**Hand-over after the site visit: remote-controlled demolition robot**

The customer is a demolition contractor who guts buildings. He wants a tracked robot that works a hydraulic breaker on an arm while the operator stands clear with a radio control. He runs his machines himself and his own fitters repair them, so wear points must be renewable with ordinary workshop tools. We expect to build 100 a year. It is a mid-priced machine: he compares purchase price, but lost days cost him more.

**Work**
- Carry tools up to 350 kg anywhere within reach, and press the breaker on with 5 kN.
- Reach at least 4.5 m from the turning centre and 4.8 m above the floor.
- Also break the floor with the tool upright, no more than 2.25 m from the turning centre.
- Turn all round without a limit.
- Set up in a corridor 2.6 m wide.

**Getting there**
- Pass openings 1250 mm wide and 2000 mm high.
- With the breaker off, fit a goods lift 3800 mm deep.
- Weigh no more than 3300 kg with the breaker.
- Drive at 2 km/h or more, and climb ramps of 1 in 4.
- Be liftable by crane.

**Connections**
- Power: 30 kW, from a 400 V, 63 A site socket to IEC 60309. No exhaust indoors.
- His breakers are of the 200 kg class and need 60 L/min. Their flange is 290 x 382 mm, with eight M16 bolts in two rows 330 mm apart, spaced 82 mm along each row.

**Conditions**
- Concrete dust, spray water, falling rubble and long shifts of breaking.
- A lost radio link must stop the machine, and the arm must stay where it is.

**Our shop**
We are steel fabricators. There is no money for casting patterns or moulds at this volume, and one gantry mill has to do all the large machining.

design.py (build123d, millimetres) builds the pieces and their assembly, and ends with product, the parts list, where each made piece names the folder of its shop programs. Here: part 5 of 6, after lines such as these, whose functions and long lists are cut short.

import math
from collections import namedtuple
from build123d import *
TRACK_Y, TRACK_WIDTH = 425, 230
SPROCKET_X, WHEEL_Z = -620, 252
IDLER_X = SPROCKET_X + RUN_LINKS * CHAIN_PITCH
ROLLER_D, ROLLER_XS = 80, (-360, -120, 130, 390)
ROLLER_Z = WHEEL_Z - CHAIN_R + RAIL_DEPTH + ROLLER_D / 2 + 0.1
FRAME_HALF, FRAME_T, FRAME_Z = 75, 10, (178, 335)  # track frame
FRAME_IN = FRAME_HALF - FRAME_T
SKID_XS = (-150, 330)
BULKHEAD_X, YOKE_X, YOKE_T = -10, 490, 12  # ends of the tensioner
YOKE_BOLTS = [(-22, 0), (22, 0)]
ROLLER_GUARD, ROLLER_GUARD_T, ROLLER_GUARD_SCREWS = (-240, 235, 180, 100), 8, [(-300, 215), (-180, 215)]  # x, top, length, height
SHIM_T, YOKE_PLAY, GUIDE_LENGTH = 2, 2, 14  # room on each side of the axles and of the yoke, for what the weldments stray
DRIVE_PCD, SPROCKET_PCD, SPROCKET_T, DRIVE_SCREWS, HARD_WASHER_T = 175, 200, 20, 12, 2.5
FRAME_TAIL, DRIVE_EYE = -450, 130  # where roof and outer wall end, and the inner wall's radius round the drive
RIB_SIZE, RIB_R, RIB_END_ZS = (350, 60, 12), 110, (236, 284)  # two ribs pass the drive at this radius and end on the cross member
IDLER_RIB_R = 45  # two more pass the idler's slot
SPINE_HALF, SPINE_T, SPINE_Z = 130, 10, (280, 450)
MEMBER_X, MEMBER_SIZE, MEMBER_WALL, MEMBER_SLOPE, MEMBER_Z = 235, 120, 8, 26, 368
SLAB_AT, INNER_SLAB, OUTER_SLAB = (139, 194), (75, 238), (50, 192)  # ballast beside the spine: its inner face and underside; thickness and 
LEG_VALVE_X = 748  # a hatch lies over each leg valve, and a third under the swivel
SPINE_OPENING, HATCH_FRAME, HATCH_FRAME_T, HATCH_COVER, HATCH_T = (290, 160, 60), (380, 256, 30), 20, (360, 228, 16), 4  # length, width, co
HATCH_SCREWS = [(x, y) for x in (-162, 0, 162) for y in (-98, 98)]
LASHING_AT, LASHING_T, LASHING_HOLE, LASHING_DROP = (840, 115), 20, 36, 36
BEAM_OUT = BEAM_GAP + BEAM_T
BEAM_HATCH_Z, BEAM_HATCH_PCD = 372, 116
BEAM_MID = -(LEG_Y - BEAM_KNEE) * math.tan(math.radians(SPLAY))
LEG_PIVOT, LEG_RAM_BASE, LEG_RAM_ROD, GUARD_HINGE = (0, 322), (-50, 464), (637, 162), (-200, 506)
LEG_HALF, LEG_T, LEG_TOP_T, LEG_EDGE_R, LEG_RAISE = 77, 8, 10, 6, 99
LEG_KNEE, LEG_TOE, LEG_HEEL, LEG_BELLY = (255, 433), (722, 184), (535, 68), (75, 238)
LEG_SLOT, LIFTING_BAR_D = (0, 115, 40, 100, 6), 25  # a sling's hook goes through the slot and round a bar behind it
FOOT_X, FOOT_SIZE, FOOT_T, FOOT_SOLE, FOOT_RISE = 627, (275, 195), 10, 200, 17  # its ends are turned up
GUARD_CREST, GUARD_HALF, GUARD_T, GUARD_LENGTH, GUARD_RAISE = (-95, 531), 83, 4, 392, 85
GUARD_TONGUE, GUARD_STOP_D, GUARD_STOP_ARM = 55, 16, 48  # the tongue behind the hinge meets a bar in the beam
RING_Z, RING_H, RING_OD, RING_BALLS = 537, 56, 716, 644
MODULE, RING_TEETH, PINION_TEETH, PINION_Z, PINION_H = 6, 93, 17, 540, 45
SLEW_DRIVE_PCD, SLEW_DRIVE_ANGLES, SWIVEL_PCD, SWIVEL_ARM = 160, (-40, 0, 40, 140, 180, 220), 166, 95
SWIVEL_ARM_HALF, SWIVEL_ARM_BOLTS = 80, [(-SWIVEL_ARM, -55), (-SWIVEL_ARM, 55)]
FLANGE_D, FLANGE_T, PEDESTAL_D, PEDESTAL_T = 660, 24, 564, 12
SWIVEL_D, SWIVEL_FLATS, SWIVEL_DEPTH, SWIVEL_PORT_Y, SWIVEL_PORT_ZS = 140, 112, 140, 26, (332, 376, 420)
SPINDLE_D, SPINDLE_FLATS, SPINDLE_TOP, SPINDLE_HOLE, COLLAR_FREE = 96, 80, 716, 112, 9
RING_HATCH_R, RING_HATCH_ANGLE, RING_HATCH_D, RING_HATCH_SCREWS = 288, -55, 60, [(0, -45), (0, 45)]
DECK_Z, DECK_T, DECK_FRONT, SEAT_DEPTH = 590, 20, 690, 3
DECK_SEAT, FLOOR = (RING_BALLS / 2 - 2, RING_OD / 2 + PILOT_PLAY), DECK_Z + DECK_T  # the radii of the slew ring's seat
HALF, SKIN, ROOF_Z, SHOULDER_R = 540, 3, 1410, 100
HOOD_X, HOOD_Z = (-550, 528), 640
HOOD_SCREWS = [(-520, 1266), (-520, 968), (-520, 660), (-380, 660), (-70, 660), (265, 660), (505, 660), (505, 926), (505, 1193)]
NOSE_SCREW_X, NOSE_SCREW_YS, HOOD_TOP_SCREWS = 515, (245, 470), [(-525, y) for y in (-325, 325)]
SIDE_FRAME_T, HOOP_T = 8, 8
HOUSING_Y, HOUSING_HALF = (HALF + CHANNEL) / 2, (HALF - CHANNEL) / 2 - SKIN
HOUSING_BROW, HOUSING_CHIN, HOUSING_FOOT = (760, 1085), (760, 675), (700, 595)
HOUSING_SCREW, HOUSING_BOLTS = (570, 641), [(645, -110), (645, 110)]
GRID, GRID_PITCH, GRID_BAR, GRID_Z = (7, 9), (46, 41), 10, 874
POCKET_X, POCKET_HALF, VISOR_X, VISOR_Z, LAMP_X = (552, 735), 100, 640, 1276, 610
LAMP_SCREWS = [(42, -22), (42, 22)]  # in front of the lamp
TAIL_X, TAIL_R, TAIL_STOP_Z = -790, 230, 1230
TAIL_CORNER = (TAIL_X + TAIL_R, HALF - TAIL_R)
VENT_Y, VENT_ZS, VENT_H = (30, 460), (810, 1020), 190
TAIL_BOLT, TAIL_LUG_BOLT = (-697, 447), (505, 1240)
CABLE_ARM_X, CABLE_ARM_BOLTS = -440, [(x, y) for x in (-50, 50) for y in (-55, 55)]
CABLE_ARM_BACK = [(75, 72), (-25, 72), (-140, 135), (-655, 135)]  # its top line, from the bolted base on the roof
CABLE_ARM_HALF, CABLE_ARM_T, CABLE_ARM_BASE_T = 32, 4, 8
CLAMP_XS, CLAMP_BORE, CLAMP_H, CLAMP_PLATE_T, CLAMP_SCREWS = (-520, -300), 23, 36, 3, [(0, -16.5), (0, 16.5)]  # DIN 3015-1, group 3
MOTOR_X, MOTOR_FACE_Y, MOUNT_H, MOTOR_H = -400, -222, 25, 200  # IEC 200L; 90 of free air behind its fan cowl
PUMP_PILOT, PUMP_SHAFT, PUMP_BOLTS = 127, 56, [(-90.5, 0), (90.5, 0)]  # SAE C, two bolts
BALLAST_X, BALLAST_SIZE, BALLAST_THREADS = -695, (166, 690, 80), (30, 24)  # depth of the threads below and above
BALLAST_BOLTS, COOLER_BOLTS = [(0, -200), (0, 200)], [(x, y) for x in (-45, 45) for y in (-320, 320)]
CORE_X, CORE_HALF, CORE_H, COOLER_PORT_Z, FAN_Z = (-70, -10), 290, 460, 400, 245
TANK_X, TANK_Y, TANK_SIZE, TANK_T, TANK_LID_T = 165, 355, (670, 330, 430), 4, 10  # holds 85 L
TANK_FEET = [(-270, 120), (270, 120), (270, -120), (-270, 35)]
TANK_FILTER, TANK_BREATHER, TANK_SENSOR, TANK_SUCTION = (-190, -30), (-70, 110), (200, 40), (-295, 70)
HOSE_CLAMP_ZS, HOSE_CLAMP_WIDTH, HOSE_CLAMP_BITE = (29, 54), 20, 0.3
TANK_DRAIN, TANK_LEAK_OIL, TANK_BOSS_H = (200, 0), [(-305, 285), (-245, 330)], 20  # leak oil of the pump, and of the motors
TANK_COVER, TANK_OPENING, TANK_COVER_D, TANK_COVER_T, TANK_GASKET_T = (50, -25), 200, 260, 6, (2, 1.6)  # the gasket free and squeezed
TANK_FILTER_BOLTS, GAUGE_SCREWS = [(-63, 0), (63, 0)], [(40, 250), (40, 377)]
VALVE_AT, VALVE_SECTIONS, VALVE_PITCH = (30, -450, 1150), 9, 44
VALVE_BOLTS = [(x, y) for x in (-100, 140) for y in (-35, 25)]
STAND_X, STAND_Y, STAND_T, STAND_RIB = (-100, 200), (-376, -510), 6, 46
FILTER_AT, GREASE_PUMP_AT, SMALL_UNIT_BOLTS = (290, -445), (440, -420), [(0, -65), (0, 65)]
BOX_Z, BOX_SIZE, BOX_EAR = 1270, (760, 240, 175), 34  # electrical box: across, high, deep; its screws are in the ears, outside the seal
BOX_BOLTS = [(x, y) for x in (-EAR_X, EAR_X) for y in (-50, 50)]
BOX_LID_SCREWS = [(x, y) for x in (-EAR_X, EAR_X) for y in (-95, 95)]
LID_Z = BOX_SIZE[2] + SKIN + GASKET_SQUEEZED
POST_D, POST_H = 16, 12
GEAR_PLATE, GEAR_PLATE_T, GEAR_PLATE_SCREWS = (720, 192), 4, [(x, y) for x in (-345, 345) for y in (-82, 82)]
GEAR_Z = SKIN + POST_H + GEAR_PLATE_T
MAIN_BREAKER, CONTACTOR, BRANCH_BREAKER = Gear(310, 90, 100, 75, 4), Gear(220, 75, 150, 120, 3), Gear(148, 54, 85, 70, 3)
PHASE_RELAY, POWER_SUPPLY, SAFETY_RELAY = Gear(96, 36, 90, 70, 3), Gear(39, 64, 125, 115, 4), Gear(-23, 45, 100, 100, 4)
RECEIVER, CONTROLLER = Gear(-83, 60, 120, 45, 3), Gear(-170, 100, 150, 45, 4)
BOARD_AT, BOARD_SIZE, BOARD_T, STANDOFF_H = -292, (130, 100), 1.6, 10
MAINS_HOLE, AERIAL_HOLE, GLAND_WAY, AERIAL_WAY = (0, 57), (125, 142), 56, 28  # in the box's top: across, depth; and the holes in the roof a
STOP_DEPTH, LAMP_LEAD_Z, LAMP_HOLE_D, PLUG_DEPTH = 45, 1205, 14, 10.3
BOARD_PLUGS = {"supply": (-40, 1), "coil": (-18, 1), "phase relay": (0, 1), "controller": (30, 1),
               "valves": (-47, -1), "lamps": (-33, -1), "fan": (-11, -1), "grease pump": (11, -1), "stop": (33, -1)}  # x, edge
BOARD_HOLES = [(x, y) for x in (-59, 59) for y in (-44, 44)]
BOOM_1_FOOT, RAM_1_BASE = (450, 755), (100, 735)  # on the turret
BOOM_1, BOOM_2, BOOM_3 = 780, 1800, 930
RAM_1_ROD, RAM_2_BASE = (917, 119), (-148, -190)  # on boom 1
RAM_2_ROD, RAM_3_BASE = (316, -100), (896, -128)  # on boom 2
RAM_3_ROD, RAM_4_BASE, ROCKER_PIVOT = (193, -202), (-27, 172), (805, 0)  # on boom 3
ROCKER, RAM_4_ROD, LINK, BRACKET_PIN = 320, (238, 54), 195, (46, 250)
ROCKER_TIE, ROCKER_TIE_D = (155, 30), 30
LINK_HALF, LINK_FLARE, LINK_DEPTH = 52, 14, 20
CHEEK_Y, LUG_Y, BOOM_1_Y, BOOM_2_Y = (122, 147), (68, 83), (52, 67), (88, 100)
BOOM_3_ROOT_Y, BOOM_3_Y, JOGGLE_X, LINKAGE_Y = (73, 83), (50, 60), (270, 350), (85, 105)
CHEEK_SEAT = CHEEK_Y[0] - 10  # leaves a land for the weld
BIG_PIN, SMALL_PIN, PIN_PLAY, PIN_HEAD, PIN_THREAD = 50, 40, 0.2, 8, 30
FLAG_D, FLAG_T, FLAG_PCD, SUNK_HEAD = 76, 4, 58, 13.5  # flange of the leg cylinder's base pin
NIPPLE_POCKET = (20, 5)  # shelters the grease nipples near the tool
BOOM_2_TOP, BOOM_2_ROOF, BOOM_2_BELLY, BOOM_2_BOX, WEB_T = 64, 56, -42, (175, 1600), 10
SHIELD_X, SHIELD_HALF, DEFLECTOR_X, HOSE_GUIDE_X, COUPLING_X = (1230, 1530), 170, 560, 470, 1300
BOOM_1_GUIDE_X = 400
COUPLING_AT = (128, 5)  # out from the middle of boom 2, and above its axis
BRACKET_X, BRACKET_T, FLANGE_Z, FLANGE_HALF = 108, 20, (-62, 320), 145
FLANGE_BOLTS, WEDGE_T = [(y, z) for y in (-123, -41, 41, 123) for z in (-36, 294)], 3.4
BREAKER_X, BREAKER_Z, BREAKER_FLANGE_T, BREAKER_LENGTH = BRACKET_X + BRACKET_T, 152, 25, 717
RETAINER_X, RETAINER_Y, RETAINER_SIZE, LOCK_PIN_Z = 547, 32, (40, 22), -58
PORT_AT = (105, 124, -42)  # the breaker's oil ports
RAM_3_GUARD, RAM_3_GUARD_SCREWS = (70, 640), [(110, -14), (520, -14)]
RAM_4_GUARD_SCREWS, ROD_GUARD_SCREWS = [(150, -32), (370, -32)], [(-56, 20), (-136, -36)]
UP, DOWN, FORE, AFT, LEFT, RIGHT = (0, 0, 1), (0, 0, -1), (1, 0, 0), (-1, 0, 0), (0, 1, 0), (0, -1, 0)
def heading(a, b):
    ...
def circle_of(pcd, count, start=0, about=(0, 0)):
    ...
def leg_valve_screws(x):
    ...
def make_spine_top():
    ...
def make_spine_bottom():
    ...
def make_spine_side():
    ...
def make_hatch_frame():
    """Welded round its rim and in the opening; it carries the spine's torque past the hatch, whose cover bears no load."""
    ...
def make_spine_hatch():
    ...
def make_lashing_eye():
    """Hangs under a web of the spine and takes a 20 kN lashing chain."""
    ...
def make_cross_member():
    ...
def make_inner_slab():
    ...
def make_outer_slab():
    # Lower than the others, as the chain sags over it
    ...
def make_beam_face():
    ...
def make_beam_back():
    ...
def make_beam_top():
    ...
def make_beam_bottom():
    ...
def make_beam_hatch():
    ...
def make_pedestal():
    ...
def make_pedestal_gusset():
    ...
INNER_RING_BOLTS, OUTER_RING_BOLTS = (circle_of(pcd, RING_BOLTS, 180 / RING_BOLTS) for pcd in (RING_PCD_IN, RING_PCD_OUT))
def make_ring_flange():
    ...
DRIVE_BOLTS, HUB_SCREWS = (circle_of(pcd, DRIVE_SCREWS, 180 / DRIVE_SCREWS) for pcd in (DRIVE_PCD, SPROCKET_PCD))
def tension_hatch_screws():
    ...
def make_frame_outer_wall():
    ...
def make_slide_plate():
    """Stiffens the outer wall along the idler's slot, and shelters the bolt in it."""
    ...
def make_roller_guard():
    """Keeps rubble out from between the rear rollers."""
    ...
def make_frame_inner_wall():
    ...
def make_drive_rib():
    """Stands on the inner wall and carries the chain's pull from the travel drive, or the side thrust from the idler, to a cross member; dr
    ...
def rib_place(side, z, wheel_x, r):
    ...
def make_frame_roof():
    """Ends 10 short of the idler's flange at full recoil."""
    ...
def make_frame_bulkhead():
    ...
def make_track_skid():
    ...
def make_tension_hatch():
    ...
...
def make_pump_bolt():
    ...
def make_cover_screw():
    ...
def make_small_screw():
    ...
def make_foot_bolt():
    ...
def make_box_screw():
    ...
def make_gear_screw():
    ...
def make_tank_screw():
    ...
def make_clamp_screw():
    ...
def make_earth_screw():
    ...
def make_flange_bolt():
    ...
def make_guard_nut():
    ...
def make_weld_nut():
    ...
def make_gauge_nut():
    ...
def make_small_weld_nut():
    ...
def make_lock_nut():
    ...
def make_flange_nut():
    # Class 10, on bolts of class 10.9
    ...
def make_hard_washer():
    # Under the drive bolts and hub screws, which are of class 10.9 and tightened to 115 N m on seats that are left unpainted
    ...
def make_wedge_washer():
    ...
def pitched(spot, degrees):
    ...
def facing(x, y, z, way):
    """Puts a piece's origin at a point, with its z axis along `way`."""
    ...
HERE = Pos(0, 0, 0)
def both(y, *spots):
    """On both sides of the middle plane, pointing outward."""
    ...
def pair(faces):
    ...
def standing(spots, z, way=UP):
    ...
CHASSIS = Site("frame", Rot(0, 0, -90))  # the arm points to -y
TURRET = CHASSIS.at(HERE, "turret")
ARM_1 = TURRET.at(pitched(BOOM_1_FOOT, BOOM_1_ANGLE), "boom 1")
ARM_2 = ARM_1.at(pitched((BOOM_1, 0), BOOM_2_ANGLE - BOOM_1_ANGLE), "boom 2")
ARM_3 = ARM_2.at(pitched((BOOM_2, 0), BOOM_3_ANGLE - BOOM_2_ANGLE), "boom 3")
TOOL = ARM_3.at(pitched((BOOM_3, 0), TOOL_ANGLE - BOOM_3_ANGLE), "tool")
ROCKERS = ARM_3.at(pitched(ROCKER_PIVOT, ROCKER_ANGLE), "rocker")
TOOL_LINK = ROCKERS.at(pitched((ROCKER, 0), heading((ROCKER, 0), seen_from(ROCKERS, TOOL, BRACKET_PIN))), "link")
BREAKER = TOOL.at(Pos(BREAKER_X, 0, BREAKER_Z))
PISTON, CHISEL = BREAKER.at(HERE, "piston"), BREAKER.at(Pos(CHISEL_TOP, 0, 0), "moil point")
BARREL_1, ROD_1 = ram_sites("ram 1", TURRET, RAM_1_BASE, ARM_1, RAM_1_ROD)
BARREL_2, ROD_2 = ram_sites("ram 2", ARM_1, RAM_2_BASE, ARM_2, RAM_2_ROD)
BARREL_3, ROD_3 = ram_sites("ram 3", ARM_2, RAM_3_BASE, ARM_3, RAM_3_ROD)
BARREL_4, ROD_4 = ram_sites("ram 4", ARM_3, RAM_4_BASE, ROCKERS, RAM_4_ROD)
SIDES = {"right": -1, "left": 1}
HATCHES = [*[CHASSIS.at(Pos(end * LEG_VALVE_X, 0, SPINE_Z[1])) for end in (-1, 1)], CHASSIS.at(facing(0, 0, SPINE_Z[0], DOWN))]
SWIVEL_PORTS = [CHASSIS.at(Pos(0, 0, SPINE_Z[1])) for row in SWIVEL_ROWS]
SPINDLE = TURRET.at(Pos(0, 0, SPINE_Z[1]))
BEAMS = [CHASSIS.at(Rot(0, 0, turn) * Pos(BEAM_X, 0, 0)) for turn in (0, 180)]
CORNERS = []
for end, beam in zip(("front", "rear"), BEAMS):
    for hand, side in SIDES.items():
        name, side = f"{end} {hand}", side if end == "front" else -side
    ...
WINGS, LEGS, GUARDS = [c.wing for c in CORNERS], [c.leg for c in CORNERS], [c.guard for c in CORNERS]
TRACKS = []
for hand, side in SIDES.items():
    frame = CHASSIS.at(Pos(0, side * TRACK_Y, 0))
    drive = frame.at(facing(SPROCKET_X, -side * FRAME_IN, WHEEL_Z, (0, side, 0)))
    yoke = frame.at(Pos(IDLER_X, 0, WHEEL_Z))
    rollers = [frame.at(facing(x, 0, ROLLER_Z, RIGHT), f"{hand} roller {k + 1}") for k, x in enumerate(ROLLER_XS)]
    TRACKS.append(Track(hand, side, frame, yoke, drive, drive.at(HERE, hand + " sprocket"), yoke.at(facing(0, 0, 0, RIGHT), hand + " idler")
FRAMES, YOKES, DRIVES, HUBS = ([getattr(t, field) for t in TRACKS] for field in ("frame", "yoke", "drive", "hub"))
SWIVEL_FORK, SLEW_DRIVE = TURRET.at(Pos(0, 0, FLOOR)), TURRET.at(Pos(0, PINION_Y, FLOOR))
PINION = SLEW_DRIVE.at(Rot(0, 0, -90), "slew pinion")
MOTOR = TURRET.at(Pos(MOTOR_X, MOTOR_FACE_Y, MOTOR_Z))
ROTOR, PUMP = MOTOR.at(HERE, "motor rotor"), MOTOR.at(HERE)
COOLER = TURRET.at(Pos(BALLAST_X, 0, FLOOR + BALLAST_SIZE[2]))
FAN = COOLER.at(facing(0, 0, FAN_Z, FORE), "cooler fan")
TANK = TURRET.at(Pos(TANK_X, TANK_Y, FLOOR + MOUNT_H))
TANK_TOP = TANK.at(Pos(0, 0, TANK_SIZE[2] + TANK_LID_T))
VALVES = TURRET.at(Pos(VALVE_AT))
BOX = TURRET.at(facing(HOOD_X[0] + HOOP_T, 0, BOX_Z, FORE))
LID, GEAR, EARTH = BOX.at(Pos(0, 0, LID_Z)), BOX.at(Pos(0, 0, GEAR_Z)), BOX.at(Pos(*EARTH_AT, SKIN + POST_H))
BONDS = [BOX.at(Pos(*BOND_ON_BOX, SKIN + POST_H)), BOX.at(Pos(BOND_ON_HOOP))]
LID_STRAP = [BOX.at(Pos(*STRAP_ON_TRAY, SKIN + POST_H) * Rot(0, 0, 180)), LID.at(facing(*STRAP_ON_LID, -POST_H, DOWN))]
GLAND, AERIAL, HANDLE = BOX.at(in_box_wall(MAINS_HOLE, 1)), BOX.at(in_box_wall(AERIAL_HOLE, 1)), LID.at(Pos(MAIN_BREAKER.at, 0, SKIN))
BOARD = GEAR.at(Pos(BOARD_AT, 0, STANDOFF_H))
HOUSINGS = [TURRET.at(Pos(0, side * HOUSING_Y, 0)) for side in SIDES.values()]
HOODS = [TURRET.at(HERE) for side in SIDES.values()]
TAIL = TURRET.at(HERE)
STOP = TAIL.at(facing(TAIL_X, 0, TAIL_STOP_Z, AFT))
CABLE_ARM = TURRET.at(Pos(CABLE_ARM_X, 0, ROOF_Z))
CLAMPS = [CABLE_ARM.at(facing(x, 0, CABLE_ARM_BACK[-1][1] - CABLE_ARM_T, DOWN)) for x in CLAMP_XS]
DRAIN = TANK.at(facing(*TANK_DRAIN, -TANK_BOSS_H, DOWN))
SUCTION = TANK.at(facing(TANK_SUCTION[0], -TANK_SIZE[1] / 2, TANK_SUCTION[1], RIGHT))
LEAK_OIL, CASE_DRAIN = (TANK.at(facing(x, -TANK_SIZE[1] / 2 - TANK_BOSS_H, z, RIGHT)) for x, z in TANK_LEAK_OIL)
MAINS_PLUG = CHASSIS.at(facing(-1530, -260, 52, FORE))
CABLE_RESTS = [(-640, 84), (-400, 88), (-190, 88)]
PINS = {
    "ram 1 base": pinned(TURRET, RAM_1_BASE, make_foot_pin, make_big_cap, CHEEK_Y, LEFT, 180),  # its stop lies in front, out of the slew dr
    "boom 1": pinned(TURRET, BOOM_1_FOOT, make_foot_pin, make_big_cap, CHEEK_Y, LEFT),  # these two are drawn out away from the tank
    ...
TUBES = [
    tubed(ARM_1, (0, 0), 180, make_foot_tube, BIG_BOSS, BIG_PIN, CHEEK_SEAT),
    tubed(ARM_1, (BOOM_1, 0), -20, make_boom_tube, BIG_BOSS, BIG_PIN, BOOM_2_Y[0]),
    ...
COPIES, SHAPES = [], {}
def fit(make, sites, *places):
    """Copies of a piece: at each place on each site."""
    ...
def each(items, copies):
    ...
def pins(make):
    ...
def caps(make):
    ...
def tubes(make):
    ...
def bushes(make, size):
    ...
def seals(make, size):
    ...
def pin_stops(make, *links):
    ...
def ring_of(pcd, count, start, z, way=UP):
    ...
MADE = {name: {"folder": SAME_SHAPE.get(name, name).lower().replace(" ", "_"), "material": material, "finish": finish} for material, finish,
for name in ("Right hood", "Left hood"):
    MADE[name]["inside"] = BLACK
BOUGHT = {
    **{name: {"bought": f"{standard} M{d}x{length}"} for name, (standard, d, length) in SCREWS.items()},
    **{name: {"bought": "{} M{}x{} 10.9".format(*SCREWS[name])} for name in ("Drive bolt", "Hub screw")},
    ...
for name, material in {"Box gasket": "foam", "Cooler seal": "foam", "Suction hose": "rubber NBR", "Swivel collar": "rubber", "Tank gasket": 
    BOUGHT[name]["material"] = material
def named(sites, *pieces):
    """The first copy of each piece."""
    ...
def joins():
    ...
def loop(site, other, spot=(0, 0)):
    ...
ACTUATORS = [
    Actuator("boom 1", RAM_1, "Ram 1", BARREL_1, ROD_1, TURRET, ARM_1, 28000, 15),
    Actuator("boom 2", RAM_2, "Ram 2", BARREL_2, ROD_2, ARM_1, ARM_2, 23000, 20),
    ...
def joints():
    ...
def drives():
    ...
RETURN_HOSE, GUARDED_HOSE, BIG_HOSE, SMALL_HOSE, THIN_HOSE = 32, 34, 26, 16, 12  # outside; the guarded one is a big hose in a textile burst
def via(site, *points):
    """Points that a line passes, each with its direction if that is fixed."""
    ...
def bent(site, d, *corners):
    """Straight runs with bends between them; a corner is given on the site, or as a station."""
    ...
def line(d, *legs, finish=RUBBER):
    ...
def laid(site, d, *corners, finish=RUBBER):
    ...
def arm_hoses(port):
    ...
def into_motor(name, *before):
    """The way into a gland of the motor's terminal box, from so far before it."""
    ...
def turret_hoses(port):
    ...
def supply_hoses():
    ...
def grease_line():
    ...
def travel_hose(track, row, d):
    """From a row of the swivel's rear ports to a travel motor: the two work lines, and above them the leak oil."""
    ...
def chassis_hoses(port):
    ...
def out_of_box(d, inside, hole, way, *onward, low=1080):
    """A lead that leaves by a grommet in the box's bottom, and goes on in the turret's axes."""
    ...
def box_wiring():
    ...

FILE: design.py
def leads():
    def board(plug, way, *onward, low=1080):
        x, z = BOARD_AT + BOARD_PLUGS[plug][0], GEAR_Z + STANDOFF_H + 6
        return out_of_box(LEAD_D, [(x, PLUG_DEPTH - BOARD_SIZE[1] / 2, z), (x, -60, z)], BOARD_HOLE, BOARD_WAYS[way], *onward, low=low)

    def control(name, *onward, low=1080):
        x, z, d = CONTROL_WAYS[name]
        return out_of_box(d, [(CONTROL_HOLE[0] + x, -CONTROLLER.h / 2, CONTROL_HOLE[1] + z)], CONTROL_HOLE, (x, z), *onward, low=low)

    lamp = lambda side: [(490, side * HOUSING_Y, LAMP_LEAD_Z), (LAMP_X - 10, side * HOUSING_Y, LAMP_LEAD_Z)]
    solenoids = [(VALVE_AT[0] + x, VALVE_AT[1] + 120, VALVE_AT[2] + 55) for x in VALVE_XS]
    behind = lambda p, dx=0: (p[0] + dx, p[1] + 18, p[2])
    sensor = (TANK_X + TANK_SENSOR[0], TANK_Y + TANK_SENSOR[1])
    stop_depth = CONTROL_HOLE[1] + CONTROL_WAYS["stop"][1]
    return [
        board("lamps", 0, (-525, 310, 1045), (-300, 310, 1080), (-200, 480, 1180), (450, 480, 1180), *lamp(1), low=1045),
        board("lamps", 1, (-250, -205, 1125), (450, -205, 1180), *lamp(-1), low=1115),
        board("fan", 2, (-622, -200, 1080), (-622, 0, 1080), (-622, 0, FLOOR + BALLAST_SIZE[2] + FAN_Z + 55)),
        board("grease pump", 3, (-250, -197, 1105), (400, -197, 1105), (470, -300, 690), (470, GREASE_PUMP_AT[1] + 48, 690), low=1100),
        out_of_box(LEAD_D, [(SAFETY_RELAY.at, -SAFETY_RELAY.h / 2, stop_depth), (SAFETY_RELAY.at, -95, stop_depth)], CONTROL_HOLE, CONTROL_WAYS["stop"],
                   (-590, -120, 1105), (-590, 0, TAIL_STOP_Z), (TAIL_X + STOP_DEPTH, 0, TAIL_STOP_Z), low=1105),
        control("valve bank", (-230, -290, 1085), (solenoids[0][0], -290, solenoids[0][2]), solenoids[0]),
        *[laid(TURRET, 5, a, behind(a), behind(b), b) for a, b in zip(solenoids, solenoids[1:])],  # CAN and supply, from section to section
        control("slip ring", (-220, -140, 1060), (-165, -85, 895), (-65, -30, 810), (-10, -15, 755), (-10, -15, SPINDLE_TOP), low=1060),
        *[laid(CHASSIS, LEAD_D, (end * SWIVEL_FLATS / 2, 0, 398), (end * 500, 0, 398), (end * 600, 22, 410), (end * (LEG_VALVE_X - 55), 22, 410)) for end in (-1, 1)],  # from the slip ring: four solenoids and their return
        control("tank", (-511, 270, 1075), (-280, 270, 1065), (-200, 470, 1165), (300, 470, 1165), (*sensor, 1165), (*sensor, FLOOR + MOUNT_H + TANK_SIZE[2] + TANK_LID_T + 45)),
        control("thermistors", (-360, -174, 1095), *into_motor("thermistors", 50), low=1095),
    ]


def mains():
    x = over_box(MAINS_HOLE)[0] - CABLE_ARM_X
    run = CABLE_ARM_BACK[-1][1] - CABLE_ARM_T - CLAMP_PLATE_T - CLAMP_H / 2
    wrap = [(-1172, -398, 850), (-1160, -372, 700), (-1160, -350, 547)]
    motor = (MOTOR_HOLE[0] + MOTOR_WAY, MOTOR_HOLE[1])
    return [
        line(MAINS_D, bent(CABLE_ARM, MAINS_D, (x, 0, BOX_Z + BULKHEAD_END - ROOF_Z), (x, 0, 74), (-155, 0, run), (-715, 0, run), (-715, 0, 20)),
             via(TURRET, (-1165, -100, 1290), (-1170, -330, 990), *wrap), via(CHASSIS, (-1175, -295, 230)), via(MAINS_PLUG, (0, 0, 200, DOWN))),
        line(MAINS_D, via(MAINS_PLUG, (0, 0, -130, DOWN)), via(CHASSIS, (-1790, -150, 20), (-1660, -30, 14), (-1330, -130, 130)), via(TURRET, (-1195, -320, 480), (-1195, -372, 760), (-1330, -432, 835)),
             via(CHASSIS, (-1820, -538, 607), (-2441, -669, 378), (-3100, -810, 160), (-3600, -915, 14, AFT))),
        line(46, via(TURRET, *[(x - 12, y, z) for x, y, z in wrap]), finish="black plastic"),  # spiral wrap
        laid(TURRET, MOTOR_CABLE_D, *via(BOX, (motor[0], -CONTACTOR.h / 2, motor[1])), (*over_box(motor), 1072), *into_motor("motor", 82)),
    ]


def cables():
    return [*each((0, 1), arm_hoses), *each((0, 1), turret_hoses), *each((0, 1), chassis_hoses), *[travel_hose(t, 2, THIN_HOSE) for t in TRACKS], *supply_hoses(), grease_line(), *mains(), *box_wiring(), *leads()]


if __name__ == "__main__":
    assembly = Compound(children=[
        # chassis
        *fit(make_spine_bottom, CHASSIS, Pos(0, 0, SPINE_Z[0] + SPINE_T / 2)),  # Spine bottom

        *fit(make_spine_side, CHASSIS, *[Pos(0, 0, sum(SPINE_Z) / 2) * p for p in pair((SPINE_HALF - SPINE_T, SPINE_HALF))]),  # Spine side
        *fit(make_spine_top, CHASSIS, Pos(0, 0, SPINE_Z[1] - SPINE_T / 2)),  # Spine top
        *each(TRACKS, lambda t: fit(make_cross_member, t.frame, *[Pos(x, t.side * (SPINE_HALF - TRACK_Y), MEMBER_Z) * Rot(0, 0, 90 * t.side) * Rot(0, MEMBER_SLOPE, 0) for x in (-MEMBER_X, MEMBER_X)])),  # Cross member
        *fit(make_inner_slab, CHASSIS, *[Pos(0, side * (SLAB_AT[0] + (k + 0.5) * INNER_SLAB[0]), SLAB_AT[1]) for side in SIDES.values() for k in (0, 1)]),  # Inner slab
        *fit(make_outer_slab, CHASSIS, *[Pos(0, side * (SLAB_AT[0] + 2 * INNER_SLAB[0] + OUTER_SLAB[0] / 2), SLAB_AT[1]) for side in SIDES.values()]),  # Outer slab
        *fit(make_beam_back, BEAMS),  # Beam back
        *fit(make_beam_face, BEAMS),  # Beam face
        *fit(make_beam_top, BEAMS, Pos(BEAM_MID, 0, SPINE_Z[1])),  # Beam top
        *fit(make_beam_bottom, BEAMS, Pos(0, 0, SPINE_Z[0] + SPINE_T)),  # Beam bottom
        *fit(make_pedestal, CHASSIS, Pos(0, 0, SPINE_Z[1])),  # Pedestal
        *fit(make_pedestal_gusset, CHASSIS, *[Rot(0, 0, a) * Pos(PEDESTAL_D / 2, 0, SPINE_Z[1]) for a in (-45, 0, 45, 135, 180, 225)]),  # Pedestal gusset
        *fit(make_ring_flange, CHASSIS, Pos(0, 0, RING_Z)),  # Ring flange
        *fit(make_hatch_frame, HATCHES),  # Hatch frame
        *fit(make_spine_hatch, HATCHES, Pos(0, 0, HATCH_FRAME_T)),  # Spine hatch
        *fit(make_cover_screw, HATCHES, *standing(HATCH_SCREWS, HATCH_FRAME_T + HATCH_T)),  # Cover screw
        *fit(make_lashing_eye, CHASSIS, *[Pos(end * LASHING_AT[0], side * LASHING_AT[1], SPINE_Z[0]) for end in (-1, 1) for side in SIDES.values()]),  # Lashing eye
        *fit(make_beam_hatch, BEAMS, facing(BEAM_MID + BEAM_OUT, 0, BEAM_HATCH_Z, FORE)),  # Beam hatch
        *fit(make_cover_screw, BEAMS, *[facing(BEAM_MID + BEAM_OUT + 4, y, z, FORE) for y, z in circle_of(BEAM_HATCH_PCD, 4, 45, (0, BEAM_HATCH_Z))]),  # Cover screw
        *fit(make_leg_valve, CHASSIS, *standing([(-LEG_VALVE_X, 0), (LEG_VALVE_X, 0)], SPINE_Z[0] + SPINE_T)),  # Leg valve
        *fit(make_unit_bolt, CHASSIS, *standing(leg_valve_screws(-LEG_VALVE_X) + leg_valve_screws(LEG_VALVE_X), SPINE_Z[0], DOWN)),  # Unit bolt
        # tracks
        *each(TRACKS, lambda t: fit(make_frame_inner_wall, t.frame, Pos(0, -t.side * (FRAME_HALF - FRAME_T / 2), 0))),  # Frame inner wall
        *each(TRACKS, lambda t: fit(make_frame_outer_wall, t.frame, Pos(0, t.side * (FRAME_HALF - FRAME_T / 2), 0))),  # Frame outer wall
        *each(TRACKS, lambda t: fit(make_slide_plate, t.frame, Pos(0, t.side * (FRAME_HALF + FRAME_T / 2), WHEEL_Z))),  # Slide plate
        *each(TRACKS, lambda t: fit(make_roller_guard, t.frame, Pos(0, t.side * (FRAME_HALF + ROLLER_GUARD_T / 2), 0))),  # Roller guard
        *each(TRACKS, lambda t: fit(make_short_bolt, t.frame, *[facing(x, t.side * (FRAME_HALF + ROLLER_GUARD_T), z, (0, t.side, 0)) for x, z in ROLLER_GUARD_SCREWS])),  # Short bolt
        *fit(make_frame_roof, FRAMES, Pos(0, 0, FRAME_Z[1])),  # Frame roof
        *fit(make_frame_bulkhead, FRAMES, Pos(BULKHEAD_X, 0, WHEEL_Z), Pos(FRAME_TAIL + YOKE_T, 0, WHEEL_Z)),  # Frame bulkhead
        *each(TRACKS, lambda t: fit(make_drive_rib, t.frame, *[rib_place(t.side, z, SPROCKET_X, RIB_R) for z in RIB_END_ZS])),  # Drive rib
        *each(TRACKS, lambda t: fit(make_drive_rib, t.frame, *[rib_place(t.side, z, IDLER_X, IDLER_RIB_R) for z in RIB_END_ZS])),  # Drive rib
        *fit(make_track_skid, FRAMES, *[Pos(x, 0, FRAME_Z[1] + LEG_T) for x in SKID_XS]),  # Track skid
        *each(TRACKS, lambda t: fit(make_tension_hatch, t.frame, Pos(0, t.side * (FRAME_HALF + SKIN / 2), 0))),  # Tension hatch
        *each(TRACKS, lambda t: fit(make_cover_screw, t.frame, *[facing(x, t.side * (FRAME_HALF + SKIN), z, (0, t.side, 0)) for x, z in tension_hatch_screws()])),  # Cover screw
        *fit(make_roller_axle, FRAMES, *[facing(x, 0, ROLLER_Z, RIGHT) for x in ROLLER_XS]),  # Roller axle
        *each(TRACKS, lambda t: fit(make_roller, t.rollers)),  # Roller
        *fit(make_axle_shim, FRAMES, *both(ROLLER_AXLE_HALF, *[(x, ROLLER_Z) for x in ROLLER_XS])),  # Axle shim
        *fit(make_roller_bolt, FRAMES, *both(FRAME_HALF, *[(x, ROLLER_Z) for x in ROLLER_XS])),  # Roller bolt
        *fit(make_yoke_bridge, YOKES, Pos(YOKE_X - IDLER_X, 0, 0)),  # Yoke bridge
        *fit(make_yoke_cheek, YOKES, *pair((IDLER_HALF, IDLER_HALF + YOKE_T))),  # Yoke cheek
        *fit(make_tensioner, YOKES, Pos(BULKHEAD_X - IDLER_X, 0, 0)),  # Tensioner
        *fit(make_yoke_bolt, YOKES, *[facing(YOKE_X + YOKE_T - IDLER_X, y, 0, FORE) for y, _ in YOKE_BOLTS]),  # Yoke bolt
        *fit(make_pump_bolt, FRAMES, facing(BULKHEAD_X - YOKE_T, 0, WHEEL_Z, AFT)),  # Pump bolt
        *fit(make_idler_axle, YOKES, facing(0, 0, 0, RIGHT)),  # Idler axle
        *fit(make_idler, [t.idler for t in TRACKS]),  # Idler
        *fit(make_axle_shim, YOKES, *both(IDLER_AXLE_HALF, (0, 0))),  # Axle shim
        *fit(make_idler_guide, YOKES, *both(IDLER_HALF + YOKE_T, (0, 0))),  # Idler guide
        *fit(make_idler_bolt, YOKES, *both(IDLER_HALF + YOKE_T + GUIDE_LENGTH, (0, 0))),  # Idler bolt
        *fit(make_travel_drive, DRIVES),  # Travel drive
        *fit(make_travel_hub, HUBS),  # Travel hub
        *fit(make_hard_washer, DRIVES, *standing(DRIVE_BOLTS, -FRAME_T, DOWN)),  # Hard washer
        *fit(make_drive_bolt, DRIVES, *standing(DRIVE_BOLTS, -FRAME_T - HARD_WASHER_T, DOWN)),  # Drive bolt
        *fit(make_sprocket, HUBS, Pos(0, 0, FRAME_IN)),  # Sprocket
        *fit(make_hard_washer, HUBS, *standing(HUB_SCREWS, FRAME_IN + SPROCKET_T / 2)),  # Hard washer
        *fit(make_hub_screw, HUBS, *standing(HUB_SCREWS, FRAME_IN + SPROCKET_T / 2 + HARD_WASHER_T)),  # Hub screw
        *fit(make_track, FRAMES, Pos(SPROCKET_X, 0, WHEEL_Z)),  # Track
        # legs
        *fit(make_leg_side, LEGS, *pair((LEG_IN, LEG_HALF))),  # Leg side
        *fit(make_leg_top, LEGS, pitched(LEG_KNEE, LEG_SLOPE)),  # Leg top
        *fit(make_leg_belly, LEGS),  # Leg belly
        *fit(make_leg_end, LEGS, Pos(LEG_END, 0, 0)),  # Leg end
        *fit(make_lifting_bar, LEGS, facing(LEG_END - LEG_T - LIFTING_BAR_D / 2, 0, LEG_SLOT[1], RIGHT)),  # Lifting bar
        *fit(make_foot, LEGS, Pos(FOOT_X, 0, 0)),  # Foot
        *fit(make_leg_boss, LEGS, *both(LEG_IN, LEG_PIVOT, LEG_RAM_ROD)),  # Leg boss
        *fit(make_leg_ram_barrel, [c.barrel for c in CORNERS]),  # Leg ram barrel
        *fit(make_leg_ram_rod, [c.rod for c in CORNERS]),  # Leg ram rod
        *fit(make_leg_ram_pin, [c.pin for c in CORNERS]),  # Leg ram pin
        *fit(make_flag_screw, [c.pin for c in CORNERS], *standing(FLAG_SCREWS, (SUNK_HEAD - SUNK_SCREW) / 2 - FLAG_TOP, DOWN)),  # Flag screw
        *fit(make_leg_guard, GUARDS, pitched(GUARD_CREST, GUARD_SLOPE)),  # Leg guard
        *fit(make_guard_cap, GUARDS),  # Guard cap
        *fit(make_guard_knuckle, GUARDS, facing(GUARD_HINGE[0], 0, GUARD_HINGE[1], RIGHT)),  # Guard knuckle
        *fit(make_guard_stop, WINGS, pitched(GUARD_HINGE, GUARD_RAISE) * facing(-GUARD_STOP_ARM, 0, GUARD_CAP_Z - GUARD_HINGE[1] - GUARD_STOP_D / 2, RIGHT)),  # Guard stop
        *each(CORNERS, lambda c: fit(make_guard_bolt, c.wing, facing(GUARD_HINGE[0], c.front[1] * BEAM_OUT, GUARD_HINGE[1], c.front))),  # Guard bolt
        *each(CORNERS, lambda c: fit(make_guard_nut, c.wing, facing(GUARD_HINGE[0], -c.front[1] * BEAM_OUT, GUARD_HINGE[1], (0, -c.front[1], 0)))),  # Guard nut
        # slew
        *fit(make_swivel, CHASSIS, Pos(0, 0, SPINE_Z[1])),  # Swivel
        *fit(make_swivel_spindle, SPINDLE),  # Swivel spindle
        *each(zip(SWIVEL_PORTS, SWIVEL_ROWS), lambda row: fit(make_swivel_hose_end, row[0], *[port.location for port in row[1]])),  # Swivel hose end
        *fit(make_swivel_elbow, SPINDLE, *[port.location for port in SPINDLE_PORT_PLANES]),  # Swivel elbow
        *fit(make_unit_bolt, CHASSIS, *ring_of(SWIVEL_PCD, 4, 45, SPINE_Z[1] + 14)),  # Unit bolt
        *fit(make_swivel_arm, SWIVEL_FORK),  # Swivel arm
        *fit(make_unit_bolt, SWIVEL_FORK, *standing(SWIVEL_ARM_BOLTS, 10)),  # Unit bolt
        *fit(make_ring_inner, CHASSIS, Pos(0, 0, RING_Z)),  # Ring inner
        *fit(make_ring_outer, TURRET, Pos(0, 0, RING_Z)),  # Ring outer
        *fit(make_ring_screw, CHASSIS, *standing(INNER_RING_BOLTS, RING_Z + RING_H - 23)),  # Ring screw
        *fit(make_ring_bolt, TURRET, *standing(OUTER_RING_BOLTS, RING_Z + 10, DOWN)),  # Ring bolt
        *fit(make_swivel_collar, SWIVEL_FORK, Pos(0, 0, 2 - DECK_T)),  # Swivel collar
        *fit(make_ring_hatch, SWIVEL_FORK, RING_HATCH),  # Ring hatch
        *fit(make_cover_screw, SWIVEL_FORK, *[RING_HATCH * place for place in standing(RING_HATCH_SCREWS, 4)]),  # Cover screw
        *fit(make_slew_drive, SLEW_DRIVE),  # Slew drive
        *fit(make_slew_shaft, PINION),  # Slew shaft
        *fit(make_slew_pinion, PINION, Pos(0, 0, PINION_Z - FLOOR)),  # Slew pinion
        *fit(make_black_cap, PINION, facing(0, 0, PINION_Z - FLOOR, DOWN)),  # Black cap
        *fit(make_pin_bolt, PINION, facing(0, 0, PINION_Z - FLOOR - PIN_HEAD, DOWN)),  # Pin bolt
        *fit(make_slew_drive_screw, SLEW_DRIVE, *standing(SLEW_DRIVE_BOLTS, 16)),  # Slew drive screw
        # turret frame
        *fit(make_deck, TURRET, Pos(0, 0, DECK_Z)),  # Deck
        *fit(make_cheek, TURRET, *pair(CHEEK_Y)),  # Cheek
        *fit(make_cheek_boss, TURRET, *both(CHEEK_SEAT, BOOM_1_FOOT)),  # Cheek boss
        *fit(make_ram_lug, TURRET, *pair(LUG_Y)),  # Ram lug
        *fit(make_lug_boss, TURRET, *both(RAM_SEAT, RAM_1_BASE)),  # Lug boss
        *fit(make_side_frame, TURRET, *pair((INSIDE - SIDE_FRAME_T, INSIDE))),  # Side frame
        *fit(make_hoop, TURRET, Pos(HOOD_X[0], 0, 0)),  # Hoop
        *fit(make_hood_lug, TURRET, *standing(HOOD_TOP_SCREWS, ROOF_Z - SKIN)),  # Hood lug
        *fit(make_roof_plate, TURRET, Pos(0, 0, ROOF_Z)),  # Roof plate
        *fit(make_valve_stand, TURRET),  # Valve stand
        *fit(make_stand_rib, TURRET, Pos(STAND_X[0] + 10, 0, 0), Pos(STAND_X[1] - 10, 0, 0)),  # Stand rib
        # power unit
        *fit(make_motor_mount, TURRET, *standing(MOUNT_SPOTS, FLOOR)),  # Motor mount
        *fit(make_motor, MOTOR),  # Motor
        *fit(make_motor_rotor, ROTOR),  # Motor rotor
        *fit(make_pump, PUMP),  # Pump
        *fit(make_pump_shaft, ROTOR),  # Pump shaft
        *fit(make_pump_bolt, PUMP, *[facing(x, -20, z, RIGHT) for x, z in PUMP_BOLTS]),  # Pump bolt
        *fit(make_lock_nut, TURRET, *standing(MOUNT_SPOTS, FLOOR + MOUNT_H + 25)),  # Lock nut
        *fit(make_ballast, COOLER, Pos(0, 0, -BALLAST_SIZE[2])),  # Ballast
        *fit(make_pump_bolt, COOLER, *standing(BALLAST_BOLTS, -BALLAST_SIZE[2] - DECK_T, DOWN)),  # Pump bolt
        *fit(make_cooler, COOLER),  # Cooler
        *fit(make_cooler_fan, FAN),  # Cooler fan
        *fit(make_cooler_seal, COOLER, Pos(CORE_X[0], 0, 0)),  # Cooler seal
        *fit(make_unit_bolt, COOLER, *standing(COOLER_BOLTS, 6)),  # Unit bolt
        *fit(make_tank_shell, TANK),  # Tank shell
        *fit(make_tank_inner_side, TANK, Pos(0, (TANK_T - TANK_SIZE[1]) / 2, 0)),  # Tank inner side
        *fit(make_tank_outer_side, TANK, Pos(0, (TANK_SIZE[1] - TANK_T) / 2, 0)),  # Tank outer side
        *fit(make_tank_baffle, TANK, Pos(TANK_T + 225 - TANK_SIZE[0] / 2, -90, TANK_T)),  # Tank baffle
        *fit(make_tank_lid, TANK, Pos(0, 0, TANK_SIZE[2])),  # Tank lid
        *fit(make_tank_foot, TANK, *standing(TANK_FEET, 0, DOWN)),  # Tank foot
        *fit(make_suction_spigot, TANK, facing(TANK_SUCTION[0], -TANK_SIZE[1] / 2, TANK_SUCTION[1], RIGHT)),  # Suction spigot
        *fit(make_suction_hose, SUCTION),  # Suction hose
        *fit(make_hose_clamp, SUCTION, *[Pos(0, 0, z) for z in HOSE_CLAMP_ZS]),  # Hose clamp
        *fit(make_tank_boss, TANK, facing(*TANK_DRAIN, 0, DOWN), *[facing(x, -TANK_SIZE[1] / 2, z, RIGHT) for x, z in TANK_LEAK_OIL]),  # Tank boss
        *fit(make_sealing_ring, DRAIN),  # Sealing ring
        *fit(make_drain_plug, DRAIN, Pos(0, 0, 2)),  # Drain plug
        *fit(make_hose_end, LEAK_OIL),  # Hose end
        *fit(make_small_hose_end, CASE_DRAIN),  # Small hose end
        *fit(make_deck_bolt, TANK, *standing(TANK_FEET, -MOUNT_H - DECK_T, DOWN)),  # Deck bolt
        *fit(make_return_filter, TANK_TOP, Pos(TANK_FILTER)),  # Return filter
        *fit(make_tank_gasket, TANK_TOP, Pos(TANK_COVER)),  # Tank gasket
        *fit(make_tank_cover, TANK_TOP, Pos(*TANK_COVER, TANK_GASKET_T[1])),  # Tank cover
        *fit(make_tank_screw, TANK_TOP, *standing(shifted(TANK_COVER_SCREWS, TANK_COVER), TANK_GASKET_T[1] + TANK_COVER_T)),  # Tank screw
        *fit(make_short_bolt, TANK_TOP, *standing(shifted(TANK_FILTER_BOLTS, TANK_FILTER), 10)),  # Short bolt
        *fit(make_breather, TANK_TOP, Pos(TANK_BREATHER)),  # Breather
        *fit(make_level_sensor, TANK_TOP, Pos(TANK_SENSOR)),  # Level sensor
        *fit(make_sight_gauge, TANK, Pos(TANK_SIZE[0] / 2, 0, 0)),  # Sight gauge
        *fit(make_gauge_screw, TANK, *[facing(TANK_SIZE[0] / 2 + 16, y, z, FORE) for y, z in GAUGE_SCREWS]),  # Gauge screw
        *fit(make_gauge_nut, TANK, *[facing(TANK_SIZE[0] / 2 - TANK_T, y, z, AFT) for y, z in GAUGE_SCREWS]),  # Gauge nut
        *fit(make_valve_bank, VALVES),  # Valve bank
        *fit(make_unit_bolt, VALVES, *standing(VALVE_BOLTS, -STAND_T, DOWN)),  # Unit bolt
        *fit(make_valve_knob, VALVES, *standing([(x, LEVER_Y) for x in VALVE_XS], LEVER_TOP - 12)),  # Valve knob
        *fit(make_pressure_gauge, VALVES, Pos(GAUGE_X, -20, 92)),  # Pressure gauge
        *fit(make_pressure_filter, TURRET, Pos(*FILTER_AT, FLOOR)),  # Pressure filter
        *fit(make_grease_pump, TURRET, Pos(*GREASE_PUMP_AT, FLOOR)),  # Grease pump
        *fit(make_unit_bolt, TURRET, *standing(shifted(SMALL_UNIT_BOLTS, FILTER_AT) + shifted(SMALL_UNIT_BOLTS, GREASE_PUMP_AT), FLOOR + 8)),  # Unit bolt
        # electrics
        *fit(make_box_tray, BOX),  # Box tray
        *fit(make_box_end, BOX, HERE, Rot(0, 0, 180)),  # Box end
        *fit(make_box_rim, BOX, Pos(0, 0, BOX_SIZE[2])),  # Box rim
        *fit(make_box_post, BOX, *standing([*GEAR_PLATE_SCREWS, EARTH_AT, BOND_ON_BOX, STRAP_ON_TRAY], SKIN), *standing(BOX_LID_SCREWS, LID_Z - POST_H)),  # Box post
        *fit(make_box_gasket, BOX, Pos(0, 0, BOX_SIZE[2] + SKIN)),  # Box gasket
        *fit(make_gear_plate, BOX, Pos(0, 0, SKIN + POST_H)),  # Gear plate
        *fit(make_small_screw, GEAR, *standing(GEAR_PLATE_SCREWS, 0)),  # Small screw
        *fit(make_main_breaker, GEAR, Pos(MAIN_BREAKER.at, 0)),  # Main breaker
        *fit(make_contactor, GEAR, Pos(CONTACTOR.at, 0)),  # Contactor
        *fit(make_branch_breaker, GEAR, Pos(BRANCH_BREAKER.at, 0)),  # Branch breaker
        *fit(make_safety_relay, GEAR, Pos(SAFETY_RELAY.at, 0)),  # Safety relay
        *fit(make_phase_relay, GEAR, Pos(PHASE_RELAY.at, 0)),  # Phase relay
        *fit(make_power_supply, GEAR, Pos(POWER_SUPPLY.at, 0)),  # Power supply
        *fit(make_controller, GEAR, Pos(CONTROLLER.at, 0)),  # Controller
        *fit(make_receiver, GEAR, Pos(RECEIVER.at, 0)),  # Receiver
        *fit(make_gear_screw, GEAR, *standing(SWITCHGEAR_SCREWS, 3)),  # Gear screw
        *fit(make_box_post, LID_STRAP[1], Pos(0, 0, -POST_H)),  # Box post
        *fit(make_earth_washer, [EARTH, *BONDS, *LID_STRAP]),  # Earth washer
        *fit(make_earth_lug, [EARTH, *BONDS, *LID_STRAP], Pos(0, 0, EARTH_WASHER_T)),  # Earth lug
        *fit(make_earth_lug, EARTH, Pos(0, 0, EARTH_WASHER_T + LUG_T) * Rot(0, 0, 180)),  # Earth lug
        *fit(make_earth_screw, EARTH, Pos(0, 0, EARTH_WASHER_T + 2 * LUG_T)),  # Earth screw
        *fit(make_earth_screw, BONDS + LID_STRAP, Pos(0, 0, EARTH_WASHER_T + LUG_T)),  # Earth screw
        *fit(make_mains_gland, GLAND),  # Mains gland
        *fit(make_gland_nut, GLAND, facing(0, 0, -SKIN, DOWN)),  # Gland nut
        *fit(make_aerial, AERIAL),  # Aerial
        *fit(make_aerial_nut, AERIAL, facing(0, 0, -SKIN, DOWN)),  # Aerial nut
        *fit(make_motor_grommet, BOX, in_box_wall(MOTOR_HOLE)),  # Motor grommet
        *fit(make_control_grommet, BOX, in_box_wall(CONTROL_HOLE)),  # Control grommet
        *fit(make_board_grommet, BOX, in_box_wall(BOARD_HOLE)),  # Board grommet
        *fit(make_standoff, BOARD, *standing(BOARD_HOLES, -STANDOFF_H)),  # Standoff
        *fit(make_relay_board, BOARD),  # Relay board
        *fit(make_gear_screw, BOARD, *standing(BOARD_HOLES, BOARD_T)),  # Gear screw
        *fit(make_box_screw, BOX, *standing(BOX_BOLTS, SKIN)),  # Box screw
        *fit(make_box_lid, BOX),  # Box lid
        *fit(make_switch_plate, HANDLE),  # Switch plate
        *fit(make_switch_handle, HANDLE),  # Switch handle
        *fit(make_stop_nut, HANDLE),  # Stop nut

        *fit(make_small_screw, LID, *standing(BOX_LID_SCREWS, SKIN)),  # Small screw
        # covers
        *fit(make_housing_front, HOUSINGS),  # Housing front
        *each(zip(HOUSINGS, SIDES.values()), lambda h: fit(make_housing_outer_side, h[0], Pos(0, h[1] * (HOUSING_HALF + SKIN / 2), 0))),  # Housing outer side
        *each(zip(HOUSINGS, SIDES.values()), lambda h: fit(make_housing_inner_side, h[0], Pos(0, -h[1] * (HOUSING_HALF + SKIN / 2), 0))),  # Housing inner side
        *fit(make_housing_floor, HOUSINGS, Pos(0, 0, FLOOR)),  # Housing floor
        *fit(make_grille, HOUSINGS, Pos(HOUSING_BROW[0] - SKIN, 0, GRID_Z)),  # Grille
        *fit(make_lamp_pocket, HOUSINGS),  # Lamp pocket
        *fit(make_lamp_pocket_side, HOUSINGS, *pair((POCKET_HALF - SKIN, POCKET_HALF))),  # Lamp pocket side
        *fit(make_work_lamp, HOUSINGS, Pos(LAMP_X, 0, POCKET_Z[1] + SKIN)),  # Work lamp
        *fit(make_lamp_lens, HOUSINGS, Pos(LAMP_X, 0, POCKET_Z[1] + SKIN)),  # Lamp lens
        *fit(make_weld_nut, HOUSINGS, *standing(shifted(LAMP_SCREWS, (LAMP_X, 0)), POCKET_Z[1], DOWN)),  # Weld nut
        *fit(make_cover_screw, HOUSINGS, *standing(shifted(LAMP_SCREWS, (LAMP_X, 0)), POCKET_Z[1] + 2 * SKIN)),  # Cover screw
        *fit(make_small_weld_nut, HOUSINGS, *[NOSE_PLANE.location * place for place in standing(HOUSING_NUTS, -SKIN, DOWN)]),  # Small weld nut
        *fit(make_lamp_grommet, HOUSINGS, facing(POCKET_X[0] + SKIN, 0, LAMP_LEAD_Z, FORE)),  # Lamp grommet
        *fit(make_foot_bolt, TURRET, *standing(UNDER_DECK_M10, DECK_Z, DOWN)),  # Foot bolt
        *fit(make_right_hood, HOODS[0]),  # Right hood
        *fit(make_left_hood, HOODS[1]),  # Left hood
        *fit(make_hood_nose, HOODS[0], NOSE_PLANE.location * Pos(0, 0, SKIN) * Rot(180, 0, 0)),  # Hood nose
        *fit(make_hood_nose, HOODS[1], NOSE_PLANE.location),  # Hood nose
        *fit(make_cover_screw, TURRET, *both(HALF, *HOOD_SCREWS, HOUSING_SCREW), *standing(HOOD_TOP_SCREWS, ROOF_Z)),  # Cover screw
        *fit(make_small_screw, TURRET, *[NOSE_PLANE.location * Pos(NOSE_SCREW_ALONG, side * y, SKIN) for side in SIDES.values() for y in NOSE_SCREW_YS]),  # Small screw
        *fit(make_tail_wall, TAIL),  # Tail wall
        *fit(make_tail_screen, TAIL, *[Pos(0, 0, sum(VENT_ZS) / 2) * Rot(turn, 0, 0) for turn in (0, 180)]),  # Tail screen
        *fit(make_tail_slope, TAIL, Pos(0, 0, ROOF_Z - SHOULDER_R)),  # Tail slope
        *fit(make_tail_cap, TAIL, Pos(0, 0, ROOF_Z - SKIN)),  # Tail cap
        *fit(make_tail_sill, TAIL, *[Pos(TAIL_CORNER[0], side * TAIL_CORNER[1], FLOOR) * Rot(0, 0, side * heading(TAIL_CORNER, TAIL_BOLT)) for side in SIDES.values()]),  # Tail sill
        *fit(make_tail_lug, TAIL, *[Pos(HOOD_X[0], 0, TAIL_LUG_BOLT[1]) * Rot(turn, 0, 0) * Pos(0, TAIL_LUG_BOLT[0], 0) for turn in (0, 180)]),  # Tail lug
        *fit(make_short_bolt, TURRET, *[facing(HOOD_X[0] + HOOP_T, side * TAIL_LUG_BOLT[0], TAIL_LUG_BOLT[1], FORE) for side in SIDES.values()]),  # Short bolt
        *fit(make_stop_button, STOP),  # Stop button
        *fit(make_stop_head, STOP),  # Stop head
        *fit(make_stop_nut, STOP),  # Stop nut
        *fit(make_cable_arm_base, CABLE_ARM),  # Cable arm base
        *fit(make_cable_arm_side, CABLE_ARM, *pair((CABLE_ARM_HALF - CABLE_ARM_T, CABLE_ARM_HALF))),  # Cable arm side
        *fit(make_cable_arm_back, CABLE_ARM),  # Cable arm back
        *fit(make_cable_rest, CABLE_ARM, *[facing(x, 0, z, RIGHT) for x, z in CABLE_RESTS]),  # Cable rest
        *fit(make_clamp_plate, CLAMPS),  # Clamp plate
        *fit(make_cable_clamp, CLAMPS, Pos(0, 0, CLAMP_PLATE_T)),  # Cable clamp
        *fit(make_clamp_screw, CLAMPS, *standing(CLAMP_SCREWS, CLAMP_H + 2 * CLAMP_PLATE_T)),  # Clamp screw
        *fit(make_short_bolt, CABLE_ARM, *standing(CABLE_ARM_BOLTS, CABLE_ARM_BASE_T)),  # Short bolt
        *fit(make_mains_grip, MAINS_PLUG, Pos(0, 0, 70), facing(0, 0, 0, DOWN)),  # Mains grip
        *fit(make_mains_plug, MAINS_PLUG),  # Mains plug
        # booms
        *fit(make_boom_1_side, ARM_1, *pair(BOOM_1_Y)),  # Boom 1 side
        *fit(make_boom_1_back, ARM_1),  # Boom 1 back
        *fit(make_boom_1_front, ARM_1),  # Boom 1 front
        *fit(make_boom_1_boss, ARM_1, *both(RAM_SEAT, RAM_1_ROD, RAM_2_BASE)),  # Boom 1 boss
        *fit(make_hose_guide, ARM_1, *[Pos(BOOM_1_GUIDE_X, 0, 0) * Rot(0, 0, turn) * Pos(0, BOOM_1_Y[1], 0) for turn in (0, 180)]),  # Hose guide
        *fit(make_boom_2_side, ARM_2, *pair(BOOM_2_Y)),  # Boom 2 side
        *fit(make_boom_2_roof, ARM_2),  # Boom 2 roof
        *fit(make_boom_2_belly, ARM_2),  # Boom 2 belly
        *fit(make_boom_2_diaphragm, ARM_2, Pos(BOOM_2_BOX[0] + 20, 0, 0), Pos(RAM_3_BASE[0], 0, 0), Pos(BOOM_2_BOX[1] - 20, 0, 0)),  # Boom 2 diaphragm
        *fit(make_fork_boss, ARM_2, *both(BOOM_2_Y[0], (0, 0), (BOOM_2, 0))),  # Fork boss
        *fit(make_boom_2_boss, ARM_2, *both(RAM_SEAT, RAM_2_ROD, RAM_3_BASE)),  # Boom 2 boss
        *fit(make_coupling_shield, ARM_2),  # Coupling shield
        *fit(make_shield_gusset, ARM_2, *[Pos(SHIELD_X[0] + 45, 0, BOOM_2_TOP) * Rot(0, 0, turn) * Pos(0, BOOM_2_Y[1], 0) for turn in (0, 180)]),  # Shield gusset
        *fit(make_deflector, ARM_2, Pos(DEFLECTOR_X, 0, BOOM_2_TOP)),  # Deflector
        *fit(make_hose_guide, ARM_2, *[Pos(HOSE_GUIDE_X, 0, 0) * Rot(0, 0, turn) * Pos(0, BOOM_2_Y[1], 0) for turn in (0, 180)]),  # Hose guide
        *fit(make_coupling_bracket, ARM_2, *[Pos(COUPLING_X, 0, COUPLING_AT[1]) * Rot(turn, 0, 0) * Pos(0, BOOM_2_Y[1], 0) for turn in (0, 180)]),  # Coupling bracket
        *fit(make_quick_coupling, ARM_2, *[facing(COUPLING_X, side * COUPLING_AT[0], COUPLING_AT[1], FORE) for side in SIDES.values()]),  # Quick coupling
        *fit(make_boom_3_right_side, ARM_3),  # Boom 3 right side
        *fit(make_boom_3_left_side, ARM_3),  # Boom 3 left side
        *fit(make_boom_3_roof, ARM_3),  # Boom 3 roof
        *fit(make_boom_3_belly, ARM_3),  # Boom 3 belly
        *fit(make_boom_3_boss, ARM_3, *both(RAM_SEAT, RAM_3_ROD, RAM_4_BASE)),  # Boom 3 boss
        *fit(make_rocker, ROCKERS, *pair(LINKAGE_Y)),  # Rocker
        *fit(make_rocker_tie, ROCKERS, facing(ROCKER_TIE[0], 0, ROCKER_TIE[1], RIGHT)),  # Rocker tie
        *fit(make_linkage_boss, ROCKERS, *both(LINKAGE_Y[0], (0, 0), (ROCKER, 0))),  # Linkage boss
        *fit(make_rocker_boss, ROCKERS, *both(RAM_SEAT, RAM_4_ROD)),  # Rocker boss
        *fit(make_link_web, TOOL_LINK, *pair((LINK_HALF - 17, LINK_HALF - 5))),  # Link web
        *fit(make_link_face, TOOL_LINK, HERE, Rot(180, 0, 0)),  # Link face
        *fit(make_bracket_plate, TOOL, Pos(BRACKET_X, 0, 0)),  # Bracket plate
        *fit(make_bracket_ear, TOOL, *pair(LINKAGE_Y)),  # Bracket ear
        *fit(make_linkage_boss, TOOL, *both(LINKAGE_Y[0], (0, 0), BRACKET_PIN)),  # Linkage boss
        # pivots
        *tubes(make_foot_tube),  # Foot tube
        *tubes(make_boom_tube),  # Boom tube
        *tubes(make_linkage_tube),  # Linkage tube
        *tubes(make_leg_tube),  # Leg tube
        *bushes(make_big_bush, BIG_PIN),  # Big bush
        *bushes(make_small_bush, SMALL_PIN),  # Small bush
        *seals(make_big_seal, BIG_PIN),  # Big seal
        *seals(make_small_seal, SMALL_PIN),  # Small seal
        *pin_stops(make_pin_stop, TURRET),  # Pin stop
        *pin_stops(make_arm_pin_stop, ARM_1, ARM_2, ARM_3, ROCKERS, TOOL),  # Arm pin stop
        *pin_stops(make_leg_pin_stop, *LEGS),  # Leg pin stop
        *each(TUBES, lambda t: fit(make_grease_nipple, t.site, facing(t.outside / 2 - NIPPLE_POCKET[1] * (t.make is make_linkage_tube), 0, 0, FORE))),  # Grease nipple
        *pins(make_foot_pin),  # Foot pin
        *pins(make_boom_1_pin),  # Boom 1 pin
        *pins(make_boom_2_pin),  # Boom 2 pin
        *pins(make_boom_3_pin),  # Boom 3 pin
        *pins(make_linkage_pin),  # Linkage pin
        *pins(make_leg_pin),  # Leg pin
        *caps(make_big_cap),  # Big cap
        *caps(make_small_cap),  # Small cap
        *caps(make_black_cap),  # Black cap
        *each(PINS.values(), lambda p: fit(make_pin_bolt, p.site, Pos(0, 0, p.half + 0.5 + PIN_HEAD))),  # Pin bolt
        # cylinders
        *fit(make_ram_1_barrel, BARREL_1),  # Ram 1 barrel
        *fit(make_ram_1_rod, ROD_1),  # Ram 1 rod
        *fit(make_ram_2_barrel, BARREL_2),  # Ram 2 barrel
        *fit(make_ram_2_rod, ROD_2),  # Ram 2 rod
        *fit(make_ram_3_barrel, BARREL_3),  # Ram 3 barrel
        *fit(make_ram_3_rod, ROD_3),  # Ram 3 rod
        *fit(make_ram_4_barrel, BARREL_4),  # Ram 4 barrel
        *fit(make_ram_4_rod, ROD_4),  # Ram 4 rod
        *fit(make_ram_3_guard, BARREL_3),  # Ram 3 guard
        *fit(make_ram_4_guard, BARREL_4),  # Ram 4 guard
        *fit(make_rod_guard, ROD_4),  # Rod guard
        *fit(make_cover_screw, BARREL_3, *both(RAM_3_GUARD_HALF, *RAM_3_GUARD_SCREWS)),  # Cover screw
        *fit(make_cover_screw, BARREL_4, *both(RAM_4_GUARD_HALF, *RAM_4_GUARD_SCREWS)),  # Cover screw
        *fit(make_cover_screw, ROD_4, *both(ROD_GUARD_HALF, *ROD_GUARD_SCREWS)),  # Cover screw
        # breaker
        *fit(make_breaker, BREAKER),  # Breaker
        *fit(make_breaker_bush, BREAKER),  # Breaker bush
        *fit(make_breaker_piston, PISTON),  # Breaker piston
        *fit(make_moil_point, CHISEL),  # Moil point
        *fit(make_retainer_bar, BREAKER, Pos(0, -RETAINER_Y, 0), Pos(0, RETAINER_Y, 0)),  # Retainer bar
        *fit(make_lock_pin, BREAKER, facing(RETAINER_X, 0, LOCK_PIN_Z, RIGHT)),  # Lock pin
        *fit(make_hose_end, BREAKER, *[facing(PORT_AT[0], side * PORT_AT[1], PORT_AT[2], AFT) for side in SIDES.values()]),  # Hose end
        *fit(make_wedge_washer, TOOL, *[facing(x, y, z, way) for x, way in ((BREAKER_X + BREAKER_FLANGE_T, FORE), (BRACKET_X, AFT)) for y, z in FLANGE_BOLTS]),  # Wedge washer
        *fit(make_flange_bolt, TOOL, *[facing(BREAKER_X + BREAKER_FLANGE_T + WEDGE_T, y, z, FORE) for y, z in FLANGE_BOLTS]),  # Flange bolt
        *fit(make_flange_nut, TOOL, *[facing(BRACKET_X - WEDGE_T, y, z, AFT) for y, z in FLANGE_BOLTS]),  # Flange nut
    ])

    product = {
        "name": "HCR200D demolition robot",
        "yearly": 100,
        "pieces": {**MADE, **BOUGHT},
        "bodies": {body: [c.name for c in COPIES if c.site.body == body] for body in dict.fromkeys(c.site.body for c in COPIES)},
        "joins": joins(),
        "joints": joints(),
        "loops": [loop(TOOL_LINK, TOOL, (LINK, 0)), *[loop(a.rod, a.load) for a in ACTUATORS]],
        "couples": [
            {"follows": PINION.body, "drive": "slew", "ratio": -RING_TEETH / PINION_TEETH, "between": named([PINION, CHASSIS], "Slew pinion", "Ring inner")},
            *[{"follows": t.idler.body, "drive": t.hub.body, "between": named([t.idler, t.hub], "Idler", "Sprocket"), "belt": named(t.frame, "Track")[0]} for t in TRACKS],
        ],
        "stops": [{"joint": c.guard.body, "at": GUARD_RAISE, "between": named([c.guard, c.wing], "Guard cap", "Guard stop")} for c in CORNERS],
        "followers": [{"joint": c.guard.body, "between": named([c.guard, c.leg], "Leg guard", "Leg top", "Leg side"), "toward": -1} for c in CORNERS],
        "drives": drives(),
        "tools": [{"on": "Bracket plate-1", "at": TOOL.point(BREAKER_X, BREAKER_Z), "payload_kg": 350}],
